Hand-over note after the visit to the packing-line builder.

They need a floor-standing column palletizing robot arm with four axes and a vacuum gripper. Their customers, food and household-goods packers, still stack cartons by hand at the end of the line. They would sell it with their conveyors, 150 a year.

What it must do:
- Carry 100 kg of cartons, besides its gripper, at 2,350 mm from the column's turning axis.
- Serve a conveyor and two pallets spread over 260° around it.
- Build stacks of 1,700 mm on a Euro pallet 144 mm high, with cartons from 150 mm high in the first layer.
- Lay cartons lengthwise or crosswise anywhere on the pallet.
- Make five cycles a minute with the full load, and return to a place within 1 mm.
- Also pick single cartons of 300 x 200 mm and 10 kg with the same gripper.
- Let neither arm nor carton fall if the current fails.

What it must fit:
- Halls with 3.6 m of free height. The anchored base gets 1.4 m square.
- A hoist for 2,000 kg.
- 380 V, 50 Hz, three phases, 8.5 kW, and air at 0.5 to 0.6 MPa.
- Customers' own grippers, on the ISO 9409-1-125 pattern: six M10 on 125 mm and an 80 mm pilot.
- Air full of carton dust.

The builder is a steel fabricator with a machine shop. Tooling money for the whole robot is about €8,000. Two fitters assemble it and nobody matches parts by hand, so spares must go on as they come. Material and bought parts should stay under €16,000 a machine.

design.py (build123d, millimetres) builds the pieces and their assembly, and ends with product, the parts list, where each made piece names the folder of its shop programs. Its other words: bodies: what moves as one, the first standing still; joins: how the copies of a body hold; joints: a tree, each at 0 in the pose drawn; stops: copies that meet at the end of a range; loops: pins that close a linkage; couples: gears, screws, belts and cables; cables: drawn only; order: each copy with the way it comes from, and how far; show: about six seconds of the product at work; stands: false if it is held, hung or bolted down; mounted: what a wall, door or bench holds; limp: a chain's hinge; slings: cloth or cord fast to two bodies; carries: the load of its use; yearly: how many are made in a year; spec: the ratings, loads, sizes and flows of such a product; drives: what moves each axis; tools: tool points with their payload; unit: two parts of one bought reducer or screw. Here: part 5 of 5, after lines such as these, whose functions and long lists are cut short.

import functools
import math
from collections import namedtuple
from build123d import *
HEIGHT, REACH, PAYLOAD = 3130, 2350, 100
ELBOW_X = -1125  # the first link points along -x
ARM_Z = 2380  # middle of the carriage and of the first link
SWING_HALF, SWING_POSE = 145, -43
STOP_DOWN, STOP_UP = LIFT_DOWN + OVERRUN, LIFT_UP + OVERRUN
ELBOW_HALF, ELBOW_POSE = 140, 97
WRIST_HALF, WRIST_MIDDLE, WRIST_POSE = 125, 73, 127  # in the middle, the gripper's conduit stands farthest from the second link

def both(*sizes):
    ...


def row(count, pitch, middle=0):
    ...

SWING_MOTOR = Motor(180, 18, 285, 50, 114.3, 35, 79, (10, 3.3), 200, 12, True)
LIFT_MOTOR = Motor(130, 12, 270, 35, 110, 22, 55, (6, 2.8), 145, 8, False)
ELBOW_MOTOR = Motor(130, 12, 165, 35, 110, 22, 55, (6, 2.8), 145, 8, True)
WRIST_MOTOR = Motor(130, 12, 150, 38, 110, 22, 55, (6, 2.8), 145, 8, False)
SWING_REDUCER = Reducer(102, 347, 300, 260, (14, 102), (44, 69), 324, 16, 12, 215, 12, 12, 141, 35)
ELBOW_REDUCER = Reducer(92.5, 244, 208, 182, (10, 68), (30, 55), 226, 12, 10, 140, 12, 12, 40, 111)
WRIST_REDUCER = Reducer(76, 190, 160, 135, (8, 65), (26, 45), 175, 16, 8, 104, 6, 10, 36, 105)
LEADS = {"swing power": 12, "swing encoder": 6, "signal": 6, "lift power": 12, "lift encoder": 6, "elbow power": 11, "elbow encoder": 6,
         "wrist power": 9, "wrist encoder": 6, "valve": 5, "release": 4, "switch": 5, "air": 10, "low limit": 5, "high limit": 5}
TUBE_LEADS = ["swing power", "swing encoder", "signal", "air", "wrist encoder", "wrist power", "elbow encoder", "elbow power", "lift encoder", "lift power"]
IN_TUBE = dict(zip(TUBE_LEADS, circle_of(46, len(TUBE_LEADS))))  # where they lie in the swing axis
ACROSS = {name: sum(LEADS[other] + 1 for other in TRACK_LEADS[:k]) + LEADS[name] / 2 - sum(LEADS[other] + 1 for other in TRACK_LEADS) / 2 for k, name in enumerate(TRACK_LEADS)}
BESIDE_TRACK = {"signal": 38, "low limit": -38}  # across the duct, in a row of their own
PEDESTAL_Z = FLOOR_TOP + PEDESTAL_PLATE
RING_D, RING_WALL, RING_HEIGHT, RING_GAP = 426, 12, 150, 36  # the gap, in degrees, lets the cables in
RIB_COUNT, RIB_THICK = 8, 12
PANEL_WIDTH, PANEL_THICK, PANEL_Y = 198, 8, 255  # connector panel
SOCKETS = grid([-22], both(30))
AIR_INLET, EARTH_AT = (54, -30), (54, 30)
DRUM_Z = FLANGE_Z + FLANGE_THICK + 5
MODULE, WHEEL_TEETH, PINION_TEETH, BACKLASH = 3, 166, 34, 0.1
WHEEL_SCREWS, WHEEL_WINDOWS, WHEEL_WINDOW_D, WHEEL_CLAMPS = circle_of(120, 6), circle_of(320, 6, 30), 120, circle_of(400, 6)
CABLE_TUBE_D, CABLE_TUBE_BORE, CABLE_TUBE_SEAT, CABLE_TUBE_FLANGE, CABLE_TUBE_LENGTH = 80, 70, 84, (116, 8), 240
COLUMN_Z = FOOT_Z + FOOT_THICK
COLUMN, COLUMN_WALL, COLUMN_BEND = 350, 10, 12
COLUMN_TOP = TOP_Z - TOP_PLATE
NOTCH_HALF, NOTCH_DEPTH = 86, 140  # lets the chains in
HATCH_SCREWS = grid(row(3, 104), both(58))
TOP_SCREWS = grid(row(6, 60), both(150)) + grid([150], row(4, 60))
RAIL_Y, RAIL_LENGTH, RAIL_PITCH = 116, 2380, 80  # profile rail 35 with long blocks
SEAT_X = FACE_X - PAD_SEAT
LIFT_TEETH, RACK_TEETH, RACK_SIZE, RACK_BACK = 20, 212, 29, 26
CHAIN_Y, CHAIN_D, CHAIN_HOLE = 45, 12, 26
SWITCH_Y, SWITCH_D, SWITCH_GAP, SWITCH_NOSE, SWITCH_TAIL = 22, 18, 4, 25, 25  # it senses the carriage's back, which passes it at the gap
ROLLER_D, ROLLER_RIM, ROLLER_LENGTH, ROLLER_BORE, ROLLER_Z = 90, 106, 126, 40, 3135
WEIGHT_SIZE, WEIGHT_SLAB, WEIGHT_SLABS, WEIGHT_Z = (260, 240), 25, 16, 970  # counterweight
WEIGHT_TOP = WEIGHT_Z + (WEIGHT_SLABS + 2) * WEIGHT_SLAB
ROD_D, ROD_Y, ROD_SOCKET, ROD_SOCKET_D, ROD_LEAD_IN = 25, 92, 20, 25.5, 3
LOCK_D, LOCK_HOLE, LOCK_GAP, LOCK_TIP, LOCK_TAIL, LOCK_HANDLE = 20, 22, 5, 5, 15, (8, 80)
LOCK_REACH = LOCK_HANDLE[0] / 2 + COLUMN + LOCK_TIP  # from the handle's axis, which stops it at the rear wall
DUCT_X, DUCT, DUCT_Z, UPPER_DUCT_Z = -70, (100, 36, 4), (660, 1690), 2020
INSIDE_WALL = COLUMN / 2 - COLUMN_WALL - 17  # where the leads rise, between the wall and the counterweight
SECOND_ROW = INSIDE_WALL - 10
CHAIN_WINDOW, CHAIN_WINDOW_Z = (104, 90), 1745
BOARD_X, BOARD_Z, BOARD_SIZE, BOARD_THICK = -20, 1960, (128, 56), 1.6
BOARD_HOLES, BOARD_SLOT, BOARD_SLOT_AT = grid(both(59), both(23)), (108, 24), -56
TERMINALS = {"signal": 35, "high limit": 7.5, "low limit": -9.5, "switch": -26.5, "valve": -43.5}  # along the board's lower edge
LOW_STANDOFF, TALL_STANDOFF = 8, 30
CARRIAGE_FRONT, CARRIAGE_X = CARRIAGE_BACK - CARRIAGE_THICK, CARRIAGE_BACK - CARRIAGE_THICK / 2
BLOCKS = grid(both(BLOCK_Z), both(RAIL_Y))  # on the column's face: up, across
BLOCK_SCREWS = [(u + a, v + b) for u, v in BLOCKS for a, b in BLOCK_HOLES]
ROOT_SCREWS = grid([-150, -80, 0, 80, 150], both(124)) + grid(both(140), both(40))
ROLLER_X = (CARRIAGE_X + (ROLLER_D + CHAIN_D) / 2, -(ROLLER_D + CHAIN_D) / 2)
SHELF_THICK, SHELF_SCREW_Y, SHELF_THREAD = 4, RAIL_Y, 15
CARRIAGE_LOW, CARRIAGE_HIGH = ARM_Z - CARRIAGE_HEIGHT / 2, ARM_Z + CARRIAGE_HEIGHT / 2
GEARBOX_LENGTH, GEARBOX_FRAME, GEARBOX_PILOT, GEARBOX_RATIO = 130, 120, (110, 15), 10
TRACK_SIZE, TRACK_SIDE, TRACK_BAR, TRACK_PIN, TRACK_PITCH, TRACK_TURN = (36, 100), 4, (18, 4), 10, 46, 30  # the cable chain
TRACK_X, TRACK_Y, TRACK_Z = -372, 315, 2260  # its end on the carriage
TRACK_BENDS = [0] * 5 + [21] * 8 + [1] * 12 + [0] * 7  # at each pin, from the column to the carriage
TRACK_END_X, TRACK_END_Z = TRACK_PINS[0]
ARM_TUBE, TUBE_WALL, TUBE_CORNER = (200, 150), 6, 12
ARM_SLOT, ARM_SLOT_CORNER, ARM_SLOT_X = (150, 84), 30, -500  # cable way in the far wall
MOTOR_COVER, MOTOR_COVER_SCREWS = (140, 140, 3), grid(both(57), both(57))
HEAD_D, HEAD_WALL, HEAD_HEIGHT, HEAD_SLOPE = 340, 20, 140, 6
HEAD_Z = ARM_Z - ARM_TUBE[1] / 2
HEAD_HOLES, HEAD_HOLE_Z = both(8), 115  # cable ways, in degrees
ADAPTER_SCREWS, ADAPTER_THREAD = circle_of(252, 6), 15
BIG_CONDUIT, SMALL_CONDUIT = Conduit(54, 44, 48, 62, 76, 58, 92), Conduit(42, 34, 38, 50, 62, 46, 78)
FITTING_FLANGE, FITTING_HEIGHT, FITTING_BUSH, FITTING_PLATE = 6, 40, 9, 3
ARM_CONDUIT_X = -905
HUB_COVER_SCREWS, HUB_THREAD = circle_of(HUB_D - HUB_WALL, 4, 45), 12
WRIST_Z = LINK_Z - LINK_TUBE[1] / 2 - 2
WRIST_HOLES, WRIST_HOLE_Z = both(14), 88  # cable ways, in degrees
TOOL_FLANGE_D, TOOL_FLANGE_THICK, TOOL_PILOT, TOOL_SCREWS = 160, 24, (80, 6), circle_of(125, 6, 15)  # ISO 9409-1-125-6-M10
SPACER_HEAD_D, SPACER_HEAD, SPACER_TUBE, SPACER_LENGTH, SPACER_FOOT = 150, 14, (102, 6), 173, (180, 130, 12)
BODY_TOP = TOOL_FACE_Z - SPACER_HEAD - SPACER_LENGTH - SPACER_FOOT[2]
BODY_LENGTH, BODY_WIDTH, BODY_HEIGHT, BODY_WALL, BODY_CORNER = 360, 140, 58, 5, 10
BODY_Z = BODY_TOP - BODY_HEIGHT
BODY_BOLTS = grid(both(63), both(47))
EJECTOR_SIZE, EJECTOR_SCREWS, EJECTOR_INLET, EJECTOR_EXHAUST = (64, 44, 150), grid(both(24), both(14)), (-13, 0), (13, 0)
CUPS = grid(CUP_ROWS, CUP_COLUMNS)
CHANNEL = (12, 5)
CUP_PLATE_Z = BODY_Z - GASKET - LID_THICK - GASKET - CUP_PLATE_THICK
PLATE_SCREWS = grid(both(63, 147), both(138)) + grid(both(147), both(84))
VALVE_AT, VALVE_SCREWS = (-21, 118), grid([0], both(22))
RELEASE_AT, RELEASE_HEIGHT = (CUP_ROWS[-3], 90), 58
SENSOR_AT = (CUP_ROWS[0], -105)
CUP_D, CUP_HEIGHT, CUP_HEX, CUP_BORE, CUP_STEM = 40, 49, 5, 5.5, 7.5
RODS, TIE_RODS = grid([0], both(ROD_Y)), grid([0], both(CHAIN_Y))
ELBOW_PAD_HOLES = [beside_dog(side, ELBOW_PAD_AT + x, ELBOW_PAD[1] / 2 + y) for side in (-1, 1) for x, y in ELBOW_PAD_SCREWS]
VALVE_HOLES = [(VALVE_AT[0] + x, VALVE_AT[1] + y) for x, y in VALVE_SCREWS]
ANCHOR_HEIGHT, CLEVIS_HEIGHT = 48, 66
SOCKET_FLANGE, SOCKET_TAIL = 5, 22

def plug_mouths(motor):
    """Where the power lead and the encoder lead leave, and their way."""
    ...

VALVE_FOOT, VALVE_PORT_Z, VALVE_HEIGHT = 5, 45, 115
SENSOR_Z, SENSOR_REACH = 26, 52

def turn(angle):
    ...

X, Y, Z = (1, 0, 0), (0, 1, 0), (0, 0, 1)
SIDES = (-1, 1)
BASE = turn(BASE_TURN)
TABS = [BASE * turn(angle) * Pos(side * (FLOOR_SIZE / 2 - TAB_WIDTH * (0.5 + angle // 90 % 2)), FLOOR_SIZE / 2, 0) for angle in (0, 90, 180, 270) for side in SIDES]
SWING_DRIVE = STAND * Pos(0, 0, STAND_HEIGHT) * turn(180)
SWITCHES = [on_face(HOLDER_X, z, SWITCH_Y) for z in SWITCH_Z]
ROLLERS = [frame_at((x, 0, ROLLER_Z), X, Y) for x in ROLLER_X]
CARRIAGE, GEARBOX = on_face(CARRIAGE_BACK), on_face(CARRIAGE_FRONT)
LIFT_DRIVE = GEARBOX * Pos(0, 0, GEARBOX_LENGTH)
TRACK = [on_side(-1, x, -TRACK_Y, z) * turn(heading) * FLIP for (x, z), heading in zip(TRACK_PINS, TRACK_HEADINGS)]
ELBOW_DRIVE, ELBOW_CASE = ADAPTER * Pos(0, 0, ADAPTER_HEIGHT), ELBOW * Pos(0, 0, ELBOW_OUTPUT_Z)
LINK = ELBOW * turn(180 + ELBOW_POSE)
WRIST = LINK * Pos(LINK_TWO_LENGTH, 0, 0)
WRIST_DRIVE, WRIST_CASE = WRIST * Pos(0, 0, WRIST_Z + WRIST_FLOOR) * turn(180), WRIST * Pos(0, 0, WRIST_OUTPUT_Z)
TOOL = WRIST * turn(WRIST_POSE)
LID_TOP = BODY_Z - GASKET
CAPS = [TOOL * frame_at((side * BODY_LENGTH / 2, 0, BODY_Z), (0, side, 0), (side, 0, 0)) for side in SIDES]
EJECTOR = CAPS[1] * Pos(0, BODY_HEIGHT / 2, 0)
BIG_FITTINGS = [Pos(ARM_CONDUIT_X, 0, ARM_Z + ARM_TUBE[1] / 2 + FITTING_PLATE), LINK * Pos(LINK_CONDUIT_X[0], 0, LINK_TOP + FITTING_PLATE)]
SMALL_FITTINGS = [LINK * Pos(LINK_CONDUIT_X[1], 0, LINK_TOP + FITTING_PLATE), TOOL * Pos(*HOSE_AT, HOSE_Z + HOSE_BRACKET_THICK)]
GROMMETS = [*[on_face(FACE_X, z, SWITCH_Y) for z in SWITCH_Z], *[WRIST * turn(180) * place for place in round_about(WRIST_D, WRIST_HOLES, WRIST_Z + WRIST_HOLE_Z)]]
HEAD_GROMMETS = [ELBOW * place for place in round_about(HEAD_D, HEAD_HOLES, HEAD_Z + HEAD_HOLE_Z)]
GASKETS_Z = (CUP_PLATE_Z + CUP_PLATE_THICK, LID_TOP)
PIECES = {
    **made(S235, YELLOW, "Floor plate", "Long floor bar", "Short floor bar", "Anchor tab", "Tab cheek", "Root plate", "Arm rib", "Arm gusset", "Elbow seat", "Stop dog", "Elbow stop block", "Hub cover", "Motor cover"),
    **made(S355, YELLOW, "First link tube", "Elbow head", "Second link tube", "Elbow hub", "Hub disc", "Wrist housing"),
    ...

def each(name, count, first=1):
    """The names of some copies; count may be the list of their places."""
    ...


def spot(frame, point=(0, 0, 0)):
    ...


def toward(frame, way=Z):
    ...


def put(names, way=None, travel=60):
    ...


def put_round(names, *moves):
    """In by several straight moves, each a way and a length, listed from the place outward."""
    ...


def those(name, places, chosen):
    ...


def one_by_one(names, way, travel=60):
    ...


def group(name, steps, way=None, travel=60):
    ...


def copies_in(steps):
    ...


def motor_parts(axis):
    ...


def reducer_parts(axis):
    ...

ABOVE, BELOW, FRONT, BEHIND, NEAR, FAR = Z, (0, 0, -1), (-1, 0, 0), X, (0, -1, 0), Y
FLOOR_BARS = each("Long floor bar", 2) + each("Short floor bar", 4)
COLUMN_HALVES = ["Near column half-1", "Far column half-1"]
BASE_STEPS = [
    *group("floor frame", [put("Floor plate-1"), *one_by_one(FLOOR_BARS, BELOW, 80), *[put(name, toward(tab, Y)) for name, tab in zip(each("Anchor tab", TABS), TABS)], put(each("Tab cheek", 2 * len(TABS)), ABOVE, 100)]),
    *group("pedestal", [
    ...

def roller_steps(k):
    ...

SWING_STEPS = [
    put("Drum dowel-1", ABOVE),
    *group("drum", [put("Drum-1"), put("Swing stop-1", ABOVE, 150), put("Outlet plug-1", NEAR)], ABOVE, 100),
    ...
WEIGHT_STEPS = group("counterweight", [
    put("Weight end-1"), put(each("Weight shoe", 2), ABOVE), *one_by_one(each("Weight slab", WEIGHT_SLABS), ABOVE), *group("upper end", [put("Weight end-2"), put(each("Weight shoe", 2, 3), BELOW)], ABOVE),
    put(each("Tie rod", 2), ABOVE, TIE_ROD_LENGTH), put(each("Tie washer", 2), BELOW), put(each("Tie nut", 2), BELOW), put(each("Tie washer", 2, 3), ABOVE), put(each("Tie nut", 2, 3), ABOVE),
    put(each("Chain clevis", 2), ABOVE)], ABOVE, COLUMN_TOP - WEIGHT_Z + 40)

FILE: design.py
TOP_STEPS = [
    *group("top", [put("Top plate-1"), put(each("Roller hanger", 2), BELOW), *roller_steps(0), *roller_steps(1)], ABOVE, 140),
    put(each("Top screw", TOP_SCREWS) + each("Rod screw", RODS), ABOVE), put("Hatch-1", NEAR), put(each("Hatch screw", HATCH_SCREWS), NEAR),
    put(each("Board standoff", 4), FAR), put("Junction board-1", FAR), put(each("Cover standoff", 4), FAR), put("Junction cover-1", FAR), put(each("Cover screw", 4), FAR),
    put("Bellows shelf-1", FRONT, 150), put(each("Shelf screw", 2), ABOVE), put("Track bracket-1", FAR), put(each("Bracket screw", 2), FAR),
    *group("lock pin", [put("Lock pin-1"), put("Lock pin handle-1", FAR, LOCK_HANDLE[1])], ABOVE, LOCK_REACH + 10)]

CARRIAGE_STEPS = [
    put(each("Block nipple", 2), NEAR), put(each("Block nipple", 2, 3), FAR),
    *group("carriage", [
        put("Carriage-1"), put(each("Root dowel", 2), FRONT), put(each("Block dowel", 2), BEHIND), put(["Lift gearbox-1", "Lift gearbox output-1", "Lift gearbox input-1"], FRONT, 100), put(each("Gearbox screw", 4), BEHIND),
        put("Lift pinion-1", BEHIND), put("Pinion washer-1", BEHIND), put("Pinion screw-1", BEHIND), put(motor_parts("Lift"), FRONT, 80), put(each("Lift motor screw", 4), FRONT)], FRONT, 80),
    put(each("Block screw", BLOCK_SCREWS), FRONT), put("Carriage cheek-1", NEAR), put(each("Cheek screw", 3), NEAR), put("Far cheek-1", FAR), put(each("Cheek screw", 3, 4), FAR), put("Grease tube-1", FAR, 150),
    put("Bellows shelf-2", BELOW), put(each("Shelf screw", 2, 3), BELOW), put("Bellows shelf-3", ABOVE), put(each("Shelf screw", 2, 5) + each("Chain anchor", 2), ABOVE),
    *group("first link", [
        put("First link tube-1"), put("Root plate-1", BEHIND), put(each("Arm rib", 2), BELOW, 100), put(each("Arm rib", 2, 3), ABOVE, 100), put(each("Arm gusset", 2), NEAR), put(each("Arm gusset", 2, 3), FAR),
        put("Elbow head-1", FRONT), put("Elbow seat-1", BELOW, 80), put("Elbow stop block-1", BELOW)], FRONT, 520),
    *[put_round(those("Root screw", ROOT_SCREWS, lambda u, v: v * way[1] > RAIL_Y), (FRONT, 45), (way, 100)) for way in (NEAR, FAR)],
    *[put(those("Root screw", ROOT_SCREWS, lambda u, v: abs(v) < RAIL_Y and u * way[2] > 0), FRONT) for way in (ABOVE, BELOW)],
    put("Motor cover-1", BELOW, 110), put(each("Motor cover screw", MOTOR_COVER_SCREWS), BELOW), put("Arm window trim-1", FAR), *[put(name, toward(place, BELOW)) for name, place in zip(each("Head grommet", 2), HEAD_GROMMETS)],
    put("Track bracket-2", FAR), put(each("Bracket screw", 2, 3), FAR),
    put(reducer_parts("Elbow"), BELOW, 100), put(each("Elbow case screw", ELBOW_REDUCER.count), BELOW, 80), put(each("Elbow stop", 2), BELOW), put(each("Elbow stop screw", ELBOW_PAD_HOLES), BELOW),
    *group("adapter", [put("Elbow adapter-1"), put("Adapter O-ring-1", BELOW), put(["Grease nipple-2", "Vent plug-1"], ABOVE)], ABOVE, 120), put(each("Adapter screw", ADAPTER_SCREWS), ABOVE, 120), put("Motor O-ring-1", ABOVE, 120),
    *group("elbow drive", [put(motor_parts("Elbow")), put("Elbow input gear-1", BELOW), put("Elbow gear screw-1", BELOW)], ABOVE, 160), put(each("Elbow motor screw", 4), ABOVE),
    put("Large conduit plate-1", ABOVE), put("Large conduit fitting-1", ABOVE), put(each("Fitting screw", 4), ABOVE)]

LINK_STEPS = [
    put("Hub dowel-1", BELOW),
    *group("second link", [put("Elbow hub-1"), put("Hub disc-1", ABOVE), put("Second link tube-1", toward(LINK, X)), put("Stop dog-1", ABOVE), put("Wrist housing-1", toward(LINK, X), 80)], BELOW),
    put(each("Hub screw", ELBOW_REDUCER.out_count), BELOW, 160), put("Hub cover-1", BELOW), put(each("Hub cover screw", HUB_COVER_SCREWS), BELOW),
    *[put(f"Grommet-{k}", toward(GROMMETS[k - 1], BELOW)) for k in (3, 4)], put(["Grease nipple-3", "Vent plug-2"], ABOVE, 80),
    put(reducer_parts("Wrist"), BELOW), put(each("Wrist case screw", WRIST_REDUCER.count), BELOW), put("Motor O-ring-2", ABOVE, 80),
    *group("wrist drive", [put(motor_parts("Wrist")), put("Wrist input gear-1", BELOW), put("Wrist gear screw-1", BELOW)], ABOVE, 140), put(each("Wrist motor screw", 4), ABOVE, 100),
    put(["Large conduit plate-2", "Small conduit plate-1"], ABOVE), put(["Large conduit fitting-2", "Small conduit fitting-1"], ABOVE), put(each("Fitting screw", 8, 5), ABOVE)]

TOOL_STEPS = [
    put("Tool flange-1", BELOW), put(each("Flange screw", WRIST_REDUCER.out_count), BELOW), put("Tool dowel-1", BELOW),
    *group("spacer", [put("Spacer tube-1"), put("Spacer head-1", ABOVE), put("Spacer foot-1", BELOW), put("Spacer gusset-1", toward(CAPS[0])), put("Spacer gusset-2", toward(CAPS[1])),
                      put("Hose bracket-1", toward(TOOL, NEAR)), put("Small conduit fitting-2", ABOVE), put(each("Fitting screw", 4, 13), ABOVE)], BELOW),
    put(each("Spacer screw", TOOL_SCREWS), BELOW, SPACER_LENGTH + 50),
    *group("gripper", [
        *group("cup plate", [
            put("Cup plate-1"), *one_by_one(["Plate gasket-1", each("Lid shim", PLATE_SCREWS + VALVE_HOLES) + each("Bolt shim", 4), "Plate lid-1", each("Lid screw", PLATE_SCREWS)], ABOVE),
            *one_by_one([["Vacuum valve-1", "Vacuum switch-1", "Release valve-1"], each("Valve screw", 2), "Body gasket-1", each("Bolt shim", 4, 5)], ABOVE)]),
        *group("gripper body", [
            put("Gripper body-1"), *one_by_one(["Cap gasket-1", each("Cap shim", 4), "End cap-1", each("Cap screw", 4)], toward(CAPS[0])),
            *group("ejector", [put("Ejector-1"), put("Non-return valve-1", toward(EJECTOR, BELOW)), *one_by_one(["Air fitting-1", "Cap gasket-2", each("Cap shim", 8, 5), "Ejector cap-1", each("Ejector screw", 4)], toward(EJECTOR))], toward(EJECTOR), 200),
            put(each("Cap screw", 4, 5), toward(EJECTOR))], ABOVE, 130)], BELOW, 130),
    put(each("Gripper bolt", BODY_BOLTS), BELOW, 100), put(each("Suction cup", CUPS), BELOW)]

CHAIN_LINKS = each("Chain link", TRACK[1:-1])
COVER_STEPS = [
    *[put([f"{end} bellows-1", *each(f"{end} bellows frame", 2)], FRONT, 140) for end in ("Lower", "Upper")],
    *[put_round(each("Bellows screw", 2, first), (way, 12), (FRONT, 60)) for first, way in ((1, BELOW), (3, ABOVE), (5, BELOW))], put(each("Top bellows screw", 2), ABOVE),
    *group("cable chain", [put("Fixed end link-1"), *[{"put": [name], "in_place": "opened"} for name in CHAIN_LINKS + ["Moving end link-1"]]], FAR, 120),
    *[put_round(each("Track screw", 2, first), (BEHIND, 20), (FAR, 120)) for first in (1, 3)]]

# ---------------------------------------------------------------- what moves as one
ROTORS = {
    "swing wheel": ["Swing reducer input-1", "Swing wheel-1", "Lip seal-1", *each("Wheel screw", WHEEL_SCREWS)],
    "swing rotor": ["Swing rotor-1", "Swing pinion-1", "Pinion bearing inner-1", "Shaft circlip-1"],
    "lift pinion": ["Lift gearbox output-1", "Lift pinion-1", "Pinion washer-1", "Pinion screw-1"],
    "lift rotor": ["Lift rotor-1", "Lift gearbox input-1"],
    "elbow rotor": ["Elbow rotor-1", "Elbow input gear-1", "Elbow gear screw-1"],
    "wrist rotor": ["Wrist rotor-1", "Wrist input gear-1", "Wrist gear screw-1"],
    "front roller": ["Chain roller-1", *each("Roller bearing outer", 2)],
    "rear roller": ["Chain roller-2", *each("Roller bearing outer", 2, 3)]}
CHAIN_BODIES = {name.lower().replace("-", " "): [name] for name in CHAIN_LINKS[1:]}
CARRIED = {  # fitted at another step, but carried by this link
    "column": ["Swing reducer output-1", "Lower bellows-1", "Lower bellows frame-1", "Upper bellows frame-2", "Fixed end link-1", CHAIN_LINKS[0],
               *each("Bellows screw", 2), *each("Top bellows screw", 2), *each("Track screw", 2)],
    "first link": [*each("Rail block", BLOCKS), "Upper bellows-1", "Lower bellows frame-2", "Upper bellows frame-1", "Moving end link-1", *each("Bellows screw", 4, 3), *each("Track screw", 2, 3)],
    "second link": ["Elbow reducer output-1"],
    "tool": ["Wrist reducer output-1"]}
ELSEWHERE = {name for names in (ROTORS | CARRIED).values() for name in names}
LINKS = {"base": BASE_STEPS, "column": SWING_STEPS + TOP_STEPS, "counterweight": WEIGHT_STEPS, "first link": CARRIAGE_STEPS, "second link": LINK_STEPS, "tool": TOOL_STEPS}
BODIES = {body: [name for name in copies_in(steps) if name not in ELSEWHERE] + CARRIED.get(body, []) for body, steps in LINKS.items()} | ROTORS | CHAIN_BODIES


def joined(kind, these, those):
    listed = lambda names: [names] if isinstance(names, str) else names
    return [[a, b, kind] for a in listed(these) for b in listed(those)]


# Socket screws are of class 12.9 (10.9 where zinc-plated), and go in with thread-locker; flange sealant lies under the drum, the swing wheel and the column's foot.
# Welds are MAG fillets, and bevelled butt welds on the column's seams, at the elbow's head and hub and at the spacer's head. Beads and bevels are not drawn
# Each weldment with seats is stress-relieved before they are machined. The leaf chains are oiled through the top plate's openings.
JOINS = [
    *joined("weld", FLOOR_BARS, "Floor plate-1"),
    *[[tab, bar, "weld"] for tab, bar in zip(each("Anchor tab", TABS), [bar for bar in ("Long floor bar-2", "Short floor bar-2", "Long floor bar-1", "Short floor bar-1") for _ in SIDES])],
    *[[cheek, f"Anchor tab-{k // 2 + 1}", "weld"] for k, cheek in enumerate(each("Tab cheek", 2 * len(TABS)))],
    *joined("weld", ["Pedestal ring-1", "Connector panel-1", *each("Pedestal rib", RIB_COUNT)], ["Pedestal plate-1", "Pedestal flange-1"]),
    *joined("weld", "Zero tab-1", "Pedestal flange-1"), *joined("rests", ["Swing buffer-1", *each("Buffer shoe", 2)], "Pedestal flange-1"), *joined("press", "Swing stop-1", "Drum-1"),
    *joined("weld", *COLUMN_HALVES), *joined("weld", COLUMN_HALVES, ["Column foot-1", "Top frame-1", *each("Stop bracket", 2)]),
    *joined("weld", [*each("Column gusset", 3), "Rear rib-1", "Near rail pad-1", "Pad end-1", "Rack pad-1", "Hatch frame-1", "Lifting pad-1"], COLUMN_HALVES[0]),
    *joined("weld", [*each("Column gusset", 3, 4), "Rear rib-2", "Far rail pad-1", "Pad end-2", *each("Cable duct", 2), "Lifting pad-2", "Lock pin holder-1"], COLUMN_HALVES[1]),
    *joined("weld", each("Column gusset", 6) + each("Rear rib", 2), "Column foot-1"),
    *joined("weld", each("Stop gusset", 2), COLUMN_HALVES[0]), *joined("weld", each("Stop gusset", 2, 3), COLUMN_HALVES[1]),
    *[join for k in (1, 2) for join in joined("weld", [f"Stop gusset-{k}", f"Stop gusset-{k + 2}", f"Switch holder-{k}"], f"Stop bracket-{k}")],
    *joined("weld", ["Stand tube-1", *each("Stand gusset", 4)], ["Stand foot-1", "Stand head-1"]), *joined("weld", each("Stand gusset", 4), "Stand tube-1"),
    *joined("weld", each("Roller hanger", 2), "Top plate-1"),
    *joined("weld", each("Arm rib", 4) + each("Arm gusset", 4), ["First link tube-1", "Root plate-1"]),
    *joined("weld", "First link tube-1", ["Root plate-1", "Elbow head-1", "Elbow stop block-1"]), *joined("weld", "Elbow seat-1", "Elbow head-1"),
    *joined("weld", "Second link tube-1", ["Elbow hub-1", "Wrist housing-1", "Stop dog-1"]), *joined("weld", "Hub disc-1", "Elbow hub-1"),
    *joined("weld", "Spacer tube-1", ["Spacer head-1", "Spacer foot-1", *each("Spacer gusset", 2)]), *joined("weld", each("Spacer gusset", 2), "Spacer foot-1"), *joined("weld", "Hose bracket-1", "Spacer head-1"),
    *joined("press", each("Cable guide", 2), "Cable tube-1"), *joined("rests", each("Weight rest", RODS), "Column foot-1"), *joined("press", "Lip seal-1", "Swing wheel-1"),
    *joined("press", each("Weight shoe", 2), "Weight end-1"), *joined("press", each("Weight shoe", 2, 3), "Weight end-2"),
    *joined("press", "Drum dowel-1", "Swing reducer output-1"), *joined("press", "Tool dowel-1", "Tool flange-1"), *joined("press", "Hub dowel-1", "Elbow reducer output-1"),
    *joined("press", each("Foot dowel", 2), "Drum-1"), *joined("press", each("Root dowel", 2) + each("Block dowel", 2), "Carriage-1"),
    *joined("press", "Lock pin handle-1", "Lock pin-1"), *joined("rests", "Lock pin handle-1", "Lock pin holder-1"),
    *joined("press", "Pinion bearing inner-1", "Swing pinion-1"),
    *joined("rests", "Duct clamp-1", "Cable duct-1"),
    *joined("snap", [*each("Grommet", 2), "Side window trim-1", "Board window trim-1"], COLUMN_HALVES[1]), *joined("snap", "Rear window trim-1", COLUMN_HALVES),
    *joined("snap", "Arm window trim-1", "First link tube-1"), *joined("snap", each("Head grommet", 2), "Elbow head-1"), *joined("snap", each("Grommet", 2, 3), "Wrist housing-1"),
    *joined("snap", "Bore circlip-1", "Stand foot-1"), *joined("snap", "Shaft circlip-1", "Swing pinion-1"),
    *[join for end in ("Lower", "Upper") for join in joined("glue", f"{end} bellows-1", each(f"{end} bellows frame", 2))],
    *[[f"Roller bearing {race}-{n + 1}", f"{seat}-{n // 2 + 1}", "press"] for race, seat in (("inner", "Roller axle"), ("outer", "Chain roller")) for n in range(4)]]

# ---------------------------------------------------------------- cables and hoses
# Supply: the cabinet takes 380 V, 50 Hz, three phases and earth, fused 25 A, 8.5 kW. It holds the four servo drivers, the brake relays, the
# 24 V 10 A supply and the safety relay. Its cables end at the pedestal's two sockets (40 A a power pin): power in the lower, signals in the upper.
# Air, 0.5 to 0.6 MPa, comes in beside them, from the cell's receiver, which has a non-return valve and a pressure switch (input 4) before it.
#   load                             driver or input in the cabinet                cable
#   swing motor, 7.5 A, peak 19 A    driver 1, 3 kW; brake 24 V 1 A, relay 1       swing power, 4 x 2.5 + 2 x 0.75, shielded
#   lift motor, 7.5 A, peak 15 A     driver 2, 3 kW; brake 24 V 0.8 A, relay 2     lift power, 4 x 2.5 + 2 x 0.75, shielded
#   elbow motor, 4 A, peak 12 A      driver 3, 1.5 kW; brake 24 V 0.8 A, relay 3   elbow power, 4 x 1.5 + 2 x 0.5, shielded
#   wrist motor, 2.5 A, peak 8 A     driver 4, 1 kW; brake 24 V 0.8 A, relay 4     wrist power, 4 x 0.75 + 2 x 0.5, shielded
#   four encoders, 5 V 0.15 A        each its driver's feedback input              encoder leads, 3 x 2 x 0.2, shielded
#   junction board, 24 V, fuse 1 A   24 V supply, inputs 1 to 3, outputs 1 and 2   signal lead, 7 x 0.34
#   limit switches, 24 V 10 mA       inputs 1 and 2, by the junction board         their own leads, 3 x 0.34
#   vacuum switch, 24 V 40 mA        input 3, by the junction board                switch lead, 3 x 0.34
#   vacuum valve, 24 V 3 W           output 1, by the junction board               valve lead, 3 x 0.5
#   release valve, 24 V 5 W          output 2, by the junction board               valve lead, and on from that valve's plug, 2 x 0.5
# The signal lead and each brake have a 2 A fuse in the cabinet. Both outputs switch the live side and are short-circuit proof, so a core that
# chafes to the frame works no valve. Driver 2 holds the lift to 260 N m at the gearbox's shaft.
# The pedestal has its own earth screw, and the green and yellow core of each power lead earths its motor and link. The robot works in a fenced
# cell: its gate, the stop buttons on cabinet and pendant and the limit switches open the safety relay. The drivers brake all four axes, then lose
# their torque, and the four spring brakes close (stop category 1). For service the carriage is set down on its lower buffer, and the lock pin goes in
# under the counterweight before the first link, the lift motor or a chain comes off.
# Without current the ejector runs and the release valve is shut. If the air fails, the receiver feeds the ejector while the robot sets its carton
# down; if the hose bursts, the gripper's non-return valve shuts, and the vacuum sinks only by what carton and bare cups leak.
# The leads are robot cable for 180 degrees of twist a metre, laid untwisted in the middle of the swing. Nothing grips them between the sockets
# and the duct's clamp, 2 m on, or the swing motor's plugs, 1.2 m on: 75 and 120 degrees a metre.
BEND = 3.3  # the radius of a lead's bends, in diameters
TRACK_CARRIERS = ["column", "column", *CHAIN_BODIES, "first link"]
WORLD = Location()
TERMINAL_Y, TERMINAL_Z = -25, LOW_STANDOFF + BOARD_THICK + 5
IN_CONDUIT = {"air": (7, 0), "wrist power": (-9, 0), "wrist encoder": (-2, 11), "valve": (-2, -8), "switch": (4, -10)}


def waypoint(body, point, way):
    return [body, [round(v, 2) for v in point], [round(v, 4) for v in Vector(way).normalized()]]


def run(name, body, frame, *corners, free=0):
    """A lead's way through corners, each rounded to its bend. At so many of the last it hangs free, in bows as wide as they allow."""
    points, radius = [Vector(spot(frame, corner)) for corner in corners], BEND * LEADS[name]
    ways = [(b - a).normalized() for a, b in zip(points, points[1:])]
    through = [waypoint(body, points[0], ways[0])]
    for k, (corner, before, after) in enumerate(zip(points[1:], ways, ways[1:]), 1):
        leg = radius * math.tan(math.radians(before.get_angle(after) / 2))
        if k >= len(ways) - free:
            leg = max(leg, 0.48 * min((points[k + side] - corner).length for side in SIDES))
        through += [waypoint(body, corner - before * leg, before), waypoint(body, corner + after * leg, after)]
    return through + [waypoint(body, points[-1], ways[-1])]


def plug(motor, drive, name, out=0):
    """A point in line with a motor's power or encoder plug."""
    mouth, way = plug_mouths(motor)["encoder" in name]
    return spot(drive, Vector(mouth) + Vector(way) * out)


def from_base(name):
    """From its socket, under the swing reducer, to the mouth of the cable tube."""
    kind = [other for other in TUBE_LEADS if ("power" in other) == ("power" in name) and other != "air"]
    if name == "air":
        x, z, tail = -AIR_INLET[0], AIR_INLET[1], 20
    else:
        x, z, tail = row(len(kind), 14, -SOCKETS[0][0])[kind.index(name)], SOCKETS["power" not in name][1], SOCKET_TAIL - PANEL_THICK
    z, low = z + PEDESTAL_Z + RING_HEIGHT / 2, PEDESTAL_Z + 6 + 3 * TUBE_LEADS.index(name)
    corners = [(x, PANEL_Y - tail, z), (x, PANEL_Y - tail - 22, z), (0.6 * x, 125, low)]
    return run(name, "base", WORLD, *[spot(BASE, corner) for corner in corners], (*IN_TUBE[name], low), (*IN_TUBE[name], COLUMN_Z - CABLE_TUBE_LENGTH))


def up_column(name, x, y, *corners):
    """Out of the cable tube, across under the counterweight, and up the wall at x, y."""
    level = COLUMN_Z + 55 + 4 * TUBE_LEADS.index(name)
    aside = [(x / 2 - 25, y / 2, level + 12)] if y > ROD_Y and x > -60 else []  # clear of the guide rod
    return from_base(name) + run(name, "column", WORLD, (*IN_TUBE[name], COLUMN_Z), (*IN_TUBE[name], level), *aside, (x, y, level + 25), *corners)


def to_terminal(name):
    x, z = BOARD_X - TERMINALS[name], BOARD_Z + BOARD_SLOT_AT
    return [(x, INSIDE_WALL, z), (x, COLUMN / 2 + TERMINAL_Z, z), (x, COLUMN / 2 + TERMINAL_Z, BOARD_Z + TERMINAL_Y)]


def to_track(name):
    """Out of the window, and down into the cable chain."""
    x, y, z = DUCT_X + ACROSS[name], TRACK_Y + ACROSS[name], CHAIN_WINDOW_Z + 8
    return [(x, INSIDE_WALL, z), (TRACK_END_X, y, z + 0.4 * ACROSS[name]), (TRACK_END_X, y, TRACK_END_Z)]


def to_arm(name, *corners):
    """From the pedestal or the junction board, through the cable chain, into the first link."""
    x, y, z = DUCT_X + ACROSS[name], TRACK_Y + ACROSS[name], ARM_Z + ACROSS[name]
    if name in TERMINALS:
        start = run(name, "column", WORLD, *to_terminal(name)[::-1], (BOARD_X - TERMINALS[name], INSIDE_WALL, 1870), (x, INSIDE_WALL, 1795), *to_track(name))
    else:
        start = up_column(name, x, INSIDE_WALL, *to_track(name))
    chain = [waypoint(body, spot(link, (TRACK_PITCH / 2, 0, ACROSS[name])), toward(link, X)) for body, link in list(zip(TRACK_CARRIERS, TRACK))[1:-1]]
    return start + chain + run(name, "first link", WORLD, (TRACK_X, y, TRACK_Z), (TRACK_X, y, z), (ARM_SLOT_X, BESIDE_MOTOR, z), *corners)


BESIDE_MOTOR, PAST_MOTOR = ARM_TUBE[0] / 2 - TUBE_WALL - 13, -770
ELBOW_ARCH = [("first link", (-908, 0, 2621), (0.03, -0.1, 1)), ("first link", (-902, -40, 2760), (0, -0.6, 0.8)), ("second link", (-985, -330, 2806), (-0.42, -0.7, -0.58)), ("second link", (-1048, -420, 2648), (-0.24, -0.2, -1))]
WRIST_ARCH = [("second link", (-978, -950, 2498), (0.35, -0.5, 0.8)), ("second link", (-929, -1050, 2573), (0.43, -0.88, 0.18)), ("tool", (-833, -1250, 2435), (0.15, -0.4, -0.9)), ("tool", (-827, -1280, 2308), (-0.06, -0.12, -1))]


def arch(fittings, bodies, crown, aside=(0, 0), sunk=FITTING_HEIGHT - 18):
    """A conduit from fitting to fitting, or a lead that lies in it."""
    shift = Vector(*aside, 0)
    ends = [[waypoint(body, Vector(spot(fitting, (0, 0, z))) + shift, way) for z in heights]
            for body, fitting, way, heights in zip(bodies, fittings, (ABOVE, BELOW), ((sunk, FITTING_HEIGHT + 10), (FITTING_HEIGHT + 10, sunk)))]
    return ends[0] + [waypoint(body, Vector(point) + shift, way) for body, point, way in crown] + ends[1]


def at_fitting(fitting, name, z):
    x, y, top = spot(fitting)
    return x + IN_CONDUIT[name][0], y + IN_CONDUIT[name][1], top + z


def to_second_link(name, *corners, free=0):
    z = ARM_Z + ACROSS[name]
    return (to_arm(name, (PAST_MOTOR, BESIDE_MOTOR, z), (*at_fitting(BIG_FITTINGS[0], name, 0)[:2], z), at_fitting(BIG_FITTINGS[0], name, 0))
            + arch(BIG_FITTINGS, ("first link", "second link"), ELBOW_ARCH, IN_CONDUIT[name])
            + run(name, "second link", WORLD, at_fitting(BIG_FITTINGS[1], name, 0), at_fitting(BIG_FITTINGS[1], name, -60), *corners, free=free))


def to_tool(name, *corners):
    return (to_second_link(name, at_fitting(SMALL_FITTINGS[0], name, -60), at_fitting(SMALL_FITTINGS[0], name, 0))
            + arch(SMALL_FITTINGS, ("second link", "tool"), WRIST_ARCH, IN_CONDUIT[name])
            + run(name, "tool", WORLD, at_fitting(SMALL_FITTINGS[1], name, 0), at_fitting(SMALL_FITTINGS[1], name, -45), *[spot(TOOL, corner) for corner in corners], free=len(corners) - 1))


def swing_lead(name):
    _, y, z = end = plug(SWING_MOTOR, SWING_DRIVE, name)
    return up_column(name, INSIDE_WALL, y, (INSIDE_WALL, y, z), end)


def lift_lead(name):
    _, y, z = end = plug(LIFT_MOTOR, LIFT_DRIVE, name)
    return to_arm(name, (PAST_MOTOR, BESIDE_MOTOR, ARM_Z + ACROSS[name]), (PAST_MOTOR, y, z), end)


def elbow_lead(name, angle):
    (_, y), z, x = polar(HEAD_D / 2, angle), HEAD_Z + HEAD_HOLE_Z, ELBOW_X + 118
    end = plug(ELBOW_MOTOR, ELBOW_DRIVE, name)
    return to_arm(name, (PAST_MOTOR - 25, BESIDE_MOTOR, ARM_Z + ACROSS[name]), (ARM_CONDUIT_X + 20, y, z), (x, y, z), (x, *end[1:]), end)


def wrist_lead(name, angle, loop):
    """Through the housing's wall, up beside the motor, and over into its plug."""
    z, top = WRIST_Z + WRIST_HOLE_Z, plug(WRIST_MOTOR, WRIST_DRIVE, name, 34)
    corners = [(*polar(r, 180 + angle), z) for r in (190, 76)] + [(*polar(76, 180 + angle), z + 115), (*loop, top[2] - 50), (*loop, top[2])]
    return to_second_link(name, *[spot(WRIST, corner) for corner in corners], top, plug(WRIST_MOTOR, WRIST_DRIVE, name), free=3)


def limit_lead(name, switch, mouth, x, y, *corners):
    """From its switch through the column's face, along the walls to the level of its duct's mouth, and into the duct at x, y."""
    start = spot(switch, (0, 0, -SWITCH_TAIL))
    return run(name, "column", WORLD, start, (-INSIDE_WALL, *start[1:]), (-INSIDE_WALL, 60, start[2]), (-INSIDE_WALL, 100, mouth), (-INSIDE_WALL, y, mouth), (x, y, mouth), *corners, *to_terminal(name))


def out_of_duct(name):
    return [(DUCT_X + BESIDE_TRACK[name], SECOND_ROW, 1810), (BOARD_X - TERMINALS[name], INSIDE_WALL, 1860)]


VALVE_IN, VALVE_OUT = ((VALVE_AT[0] + 30, VALVE_AT[1], LID_TOP + z) for z in row(2, 24, VALVE_PORT_Z))
VALVE_COIL, VALVE_LOOP = (*VALVE_AT, LID_TOP + VALVE_HEIGHT), (-52, 172)
EJECTOR_PORT = (BODY_LENGTH / 2 + 12, EJECTOR_INLET[0], BODY_Z + BODY_HEIGHT / 2 + EJECTOR_INLET[1])
SWITCH_PLUG = (Pos(*SENSOR_AT, LID_TOP) * turn(-50) * Pos(SENSOR_REACH - 14, 15, SENSOR_Z)).position
WAYS = {
    **{name: swing_lead(name) for name in ("swing power", "swing encoder")},
    **{name: lift_lead(name) for name in ("lift power", "lift encoder")},
    **{name: elbow_lead(name, angle) for name, angle in zip(("elbow power", "elbow encoder"), HEAD_HOLES)},
    "wrist power": wrist_lead("wrist power", WRIST_HOLES[1], (-96, -48)),
    "wrist encoder": wrist_lead("wrist encoder", WRIST_HOLES[0], (-22, 80)),
    "signal": up_column("signal", *out_of_duct("signal")[0][:2], *out_of_duct("signal"), *to_terminal("signal")),
    "low limit": limit_lead("low limit", SWITCHES[0], DUCT_Z[0] - 30, *out_of_duct("low limit")[0][:2], *out_of_duct("low limit")),
    "high limit": limit_lead("high limit", SWITCHES[1], COLUMN_TOP - NOTCH_DEPTH + 18, *to_terminal("high limit")[0][:2]),
    "air": to_tool("air", (190, -165, BODY_TOP - 20), (215, 20, BODY_TOP + 40), (150, *VALVE_IN[1:]), VALVE_IN),
    "valve": to_tool("valve", (180, -160, BODY_TOP - 5), (200, 20, BODY_TOP + 45), (90, 150, LID_TOP + 25), (*VALVE_LOOP, LID_TOP + 25), (*VALVE_LOOP, VALVE_COIL[2] + 30),
                     (*VALVE_COIL[:2], VALVE_COIL[2] + 30), VALVE_COIL),
    "release": run("release", "tool", TOOL, (VALVE_AT[0] + 15, VALVE_AT[1], VALVE_COIL[2] - 15), (*RELEASE_AT, VALVE_COIL[2] - 15), (*RELEASE_AT, LID_TOP + RELEASE_HEIGHT)),
    "switch": to_tool("switch", (185, -170, BODY_TOP - 25), (130, -76, LID_TOP + 4), (-30, -76, LID_TOP + 4), (SWITCH_PLUG.X + 46, SWITCH_PLUG.Y + 39, SWITCH_PLUG.Z), SWITCH_PLUG)}


def counterweight_chain(y):
    over, top = (ROLLER_D + CHAIN_D) / 2, WEIGHT_TOP + 21 + CLEVIS_HEIGHT - 12
    return [waypoint("first link", (CARRIAGE_X, y, CARRIAGE_HIGH + SHELF_THICK + ANCHOR_HEIGHT - 12), ABOVE), waypoint("column", (CARRIAGE_X, y, ROLLER_Z), ABOVE),
            *[waypoint("column", (x, y, ROLLER_Z + over), X) for x in ROLLER_X], waypoint("column", (0, y, ROLLER_Z), BELOW), waypoint("counterweight", (0, y, top), BELOW)]


CABLES = [
    *[{"d": LEADS[name], "finish": "black rubber", "through": way} for name, way in WAYS.items()],
    {"d": LEADS["air"], "finish": "#23306e plastic", "through": run("air", "tool", TOOL, VALVE_OUT, (150, *VALVE_OUT[1:]), (255, 70, BODY_TOP), (255, *EJECTOR_PORT[1:]), EJECTOR_PORT, free=3)},
    {"d": BIG_CONDUIT.d, "finish": "black plastic", "through": arch(BIG_FITTINGS, ("first link", "second link"), ELBOW_ARCH)},
    {"d": SMALL_CONDUIT.d, "finish": "black plastic", "through": arch(SMALL_FITTINGS, ("second link", "tool"), WRIST_ARCH)},
    *[{"d": CHAIN_D, "finish": "blackened steel", "through": counterweight_chain(y)} for y in both(CHAIN_Y)]]


def hinge(name, on, moves, frame, span=None):
    return {"name": name, "type": "hinge", "on": on, "moves": moves, "at": spot(frame), "axis": toward(frame), **({"range": span} if span else {})}


def about(half, pose):
    return [-half - pose, half - pose]


PINION_TRAVEL = math.pi * MODULE * LIFT_TEETH / 360  # mm a degree

product = {
    "name": "Four-axis column palletizer, 100 kg",
    "yearly": 150,
    "pieces": PIECES,
    "bodies": BODIES,
    "joins": JOINS,
    "joints": [
        hinge("swing", "base", "column", Pos(0, 0, DRUM_Z - 50), about(SWING_HALF, SWING_POSE)),
        {"name": "lift", "type": "slide", "on": "column", "moves": "first link", "at": [SEAT_X, 0, ARM_Z], "axis": [0, 0, 1], "range": [-STOP_DOWN, STOP_UP]},
        hinge("elbow", "first link", "second link", ELBOW_CASE * Pos(0, 0, 40), about(ELBOW_HALF, ELBOW_POSE)),
        # the bare flange turns 360 degrees each way; with this gripper the controller keeps its conduit clear of the second link
        hinge("wrist", "second link", "tool", WRIST_CASE * Pos(0, 0, 35), about(WRIST_HALF, WRIST_POSE - WRIST_MIDDLE)),
        {"name": "counterweight", "type": "slide", "on": "column", "moves": "counterweight", "at": [0, 0, WEIGHT_Z], "axis": [0, 0, 1], "range": [-STOP_UP, STOP_DOWN]},
        hinge("swing wheel", "column", "swing wheel", Pos(0, 0, DRUM_Z - 50)),
        hinge("swing rotor", "column", "swing rotor", SWING_DRIVE),
        hinge("lift pinion", "first link", "lift pinion", GEARBOX),
        hinge("lift rotor", "first link", "lift rotor", LIFT_DRIVE),
        hinge("elbow rotor", "first link", "elbow rotor", ELBOW_DRIVE),
        hinge("wrist rotor", "second link", "wrist rotor", WRIST_DRIVE),
        hinge("front roller", "column", "front roller", ROLLERS[0]),
        hinge("rear roller", "column", "rear roller", ROLLERS[1]),
        *[hinge(link, on, link, pin, about(TRACK_TURN, bend)) | {"limp": True} for on, link, pin, bend in zip(TRACK_CARRIERS[1:], CHAIN_BODIES, TRACK[2:], TRACK_BENDS[1:])]],
    "loops": [{"between": TRACK_CARRIERS[-2:], "at": spot(TRACK[-1]), "axis": toward(TRACK[-1])}],
    "stops": [{"joint": "lift", "at": -STOP_DOWN, "between": ["Bellows shelf-2", "Lift buffer-1"]}, {"joint": "lift", "at": STOP_UP, "between": ["Bellows shelf-3", "Lift buffer-2"]}],
    "couples": [
        {"follows": "swing wheel", "drive": "swing", "ratio": -SWING_REDUCER.ratio, "between": ["Swing reducer input-1", "Swing reducer output-1"], "unit": True},
        {"follows": "swing rotor", "drive": "swing wheel", "ratio": -WHEEL_TEETH / PINION_TEETH, "between": ["Swing pinion-1", "Swing wheel-1"]},
        {"follows": "lift pinion", "drive": "lift", "ratio": -1 / PINION_TRAVEL, "between": ["Lift pinion-1", "Rack-1"]},
        {"follows": "lift rotor", "drive": "lift pinion", "ratio": GEARBOX_RATIO, "between": ["Lift gearbox input-1", "Lift gearbox output-1"], "unit": True},
        {"follows": "counterweight", "drive": "lift", "ratio": -1, "cable": True},
        {"follows": "elbow rotor", "drive": "elbow", "ratio": ELBOW_REDUCER.ratio, "between": ["Elbow input gear-1", "Elbow reducer output-1"], "unit": True},
        {"follows": "wrist rotor", "drive": "wrist", "ratio": WRIST_REDUCER.ratio, "between": ["Wrist input gear-1", "Wrist reducer output-1"], "unit": True}],
    "drives": [
        {"joint": "swing", "by": ["Swing motor-1", "Swing rotor-1"], "rated": 1950, "peak": 4900, "speed": 70, "brake": True},
        {"joint": "lift", "by": ["Lift motor-1", "Lift rotor-1"], "rated": 4300, "peak": 8600, "speed": 628, "brake": True},
        {"joint": "elbow", "by": ["Elbow motor-1", "Elbow rotor-1"], "rated": 635, "peak": 1900, "speed": 108, "brake": True},
        {"joint": "wrist", "by": ["Wrist motor-1", "Wrist rotor-1"], "rated": 260, "peak": 780, "speed": 170, "brake": True}],
    "tools": [{"on": "Cup plate-1", "at": spot(TOOL, (0, 0, CUP_PLATE_Z - CUP_HEIGHT)), "payload_kg": PAYLOAD}],
    "slings": [[f"{end} bellows-1", "column", "first link"] for end in ("Lower", "Upper")],
    "cables": CABLES,
    "order": BASE_STEPS + SWING_STEPS + WEIGHT_STEPS + TOP_STEPS + CARRIAGE_STEPS + LINK_STEPS + TOOL_STEPS + COVER_STEPS,
    "show": [
        {"move": {"swing": 12, "elbow": -5, "lift": -750}, "seconds": 1.4},
        {"move": {"lift": -100}, "seconds": 1.1},
        {"move": {"swing": 105, "elbow": -25, "wrist": -90}, "seconds": 1.5},
        {"move": {"lift": -1000}, "seconds": 1.5},
        {"move": {"swing": 0, "elbow": 0, "wrist": 0, "lift": 0}, "seconds": 1.7}],
    "stands": False,
    "mounted": each("Anchor tab", TABS),
    "carries": [{"on": ["Cup plate-1"], "newtons": PAYLOAD * 9.81}],
    "spec": {
        "grams": 1600000 + 20000, "volts": 380, "watts": 8500,
        "mates": [["Tool flange-1", "PCD 125"]],
        "flows": [{"of": "air", "bar": 0.6, "in": spot(TOOL, (*CUPS[0], GASKETS_Z[0] - CHANNEL[1] / 2)), "out": spot(EJECTOR, (*EJECTOR_EXHAUST, 5)), "bore": 4}]},
}
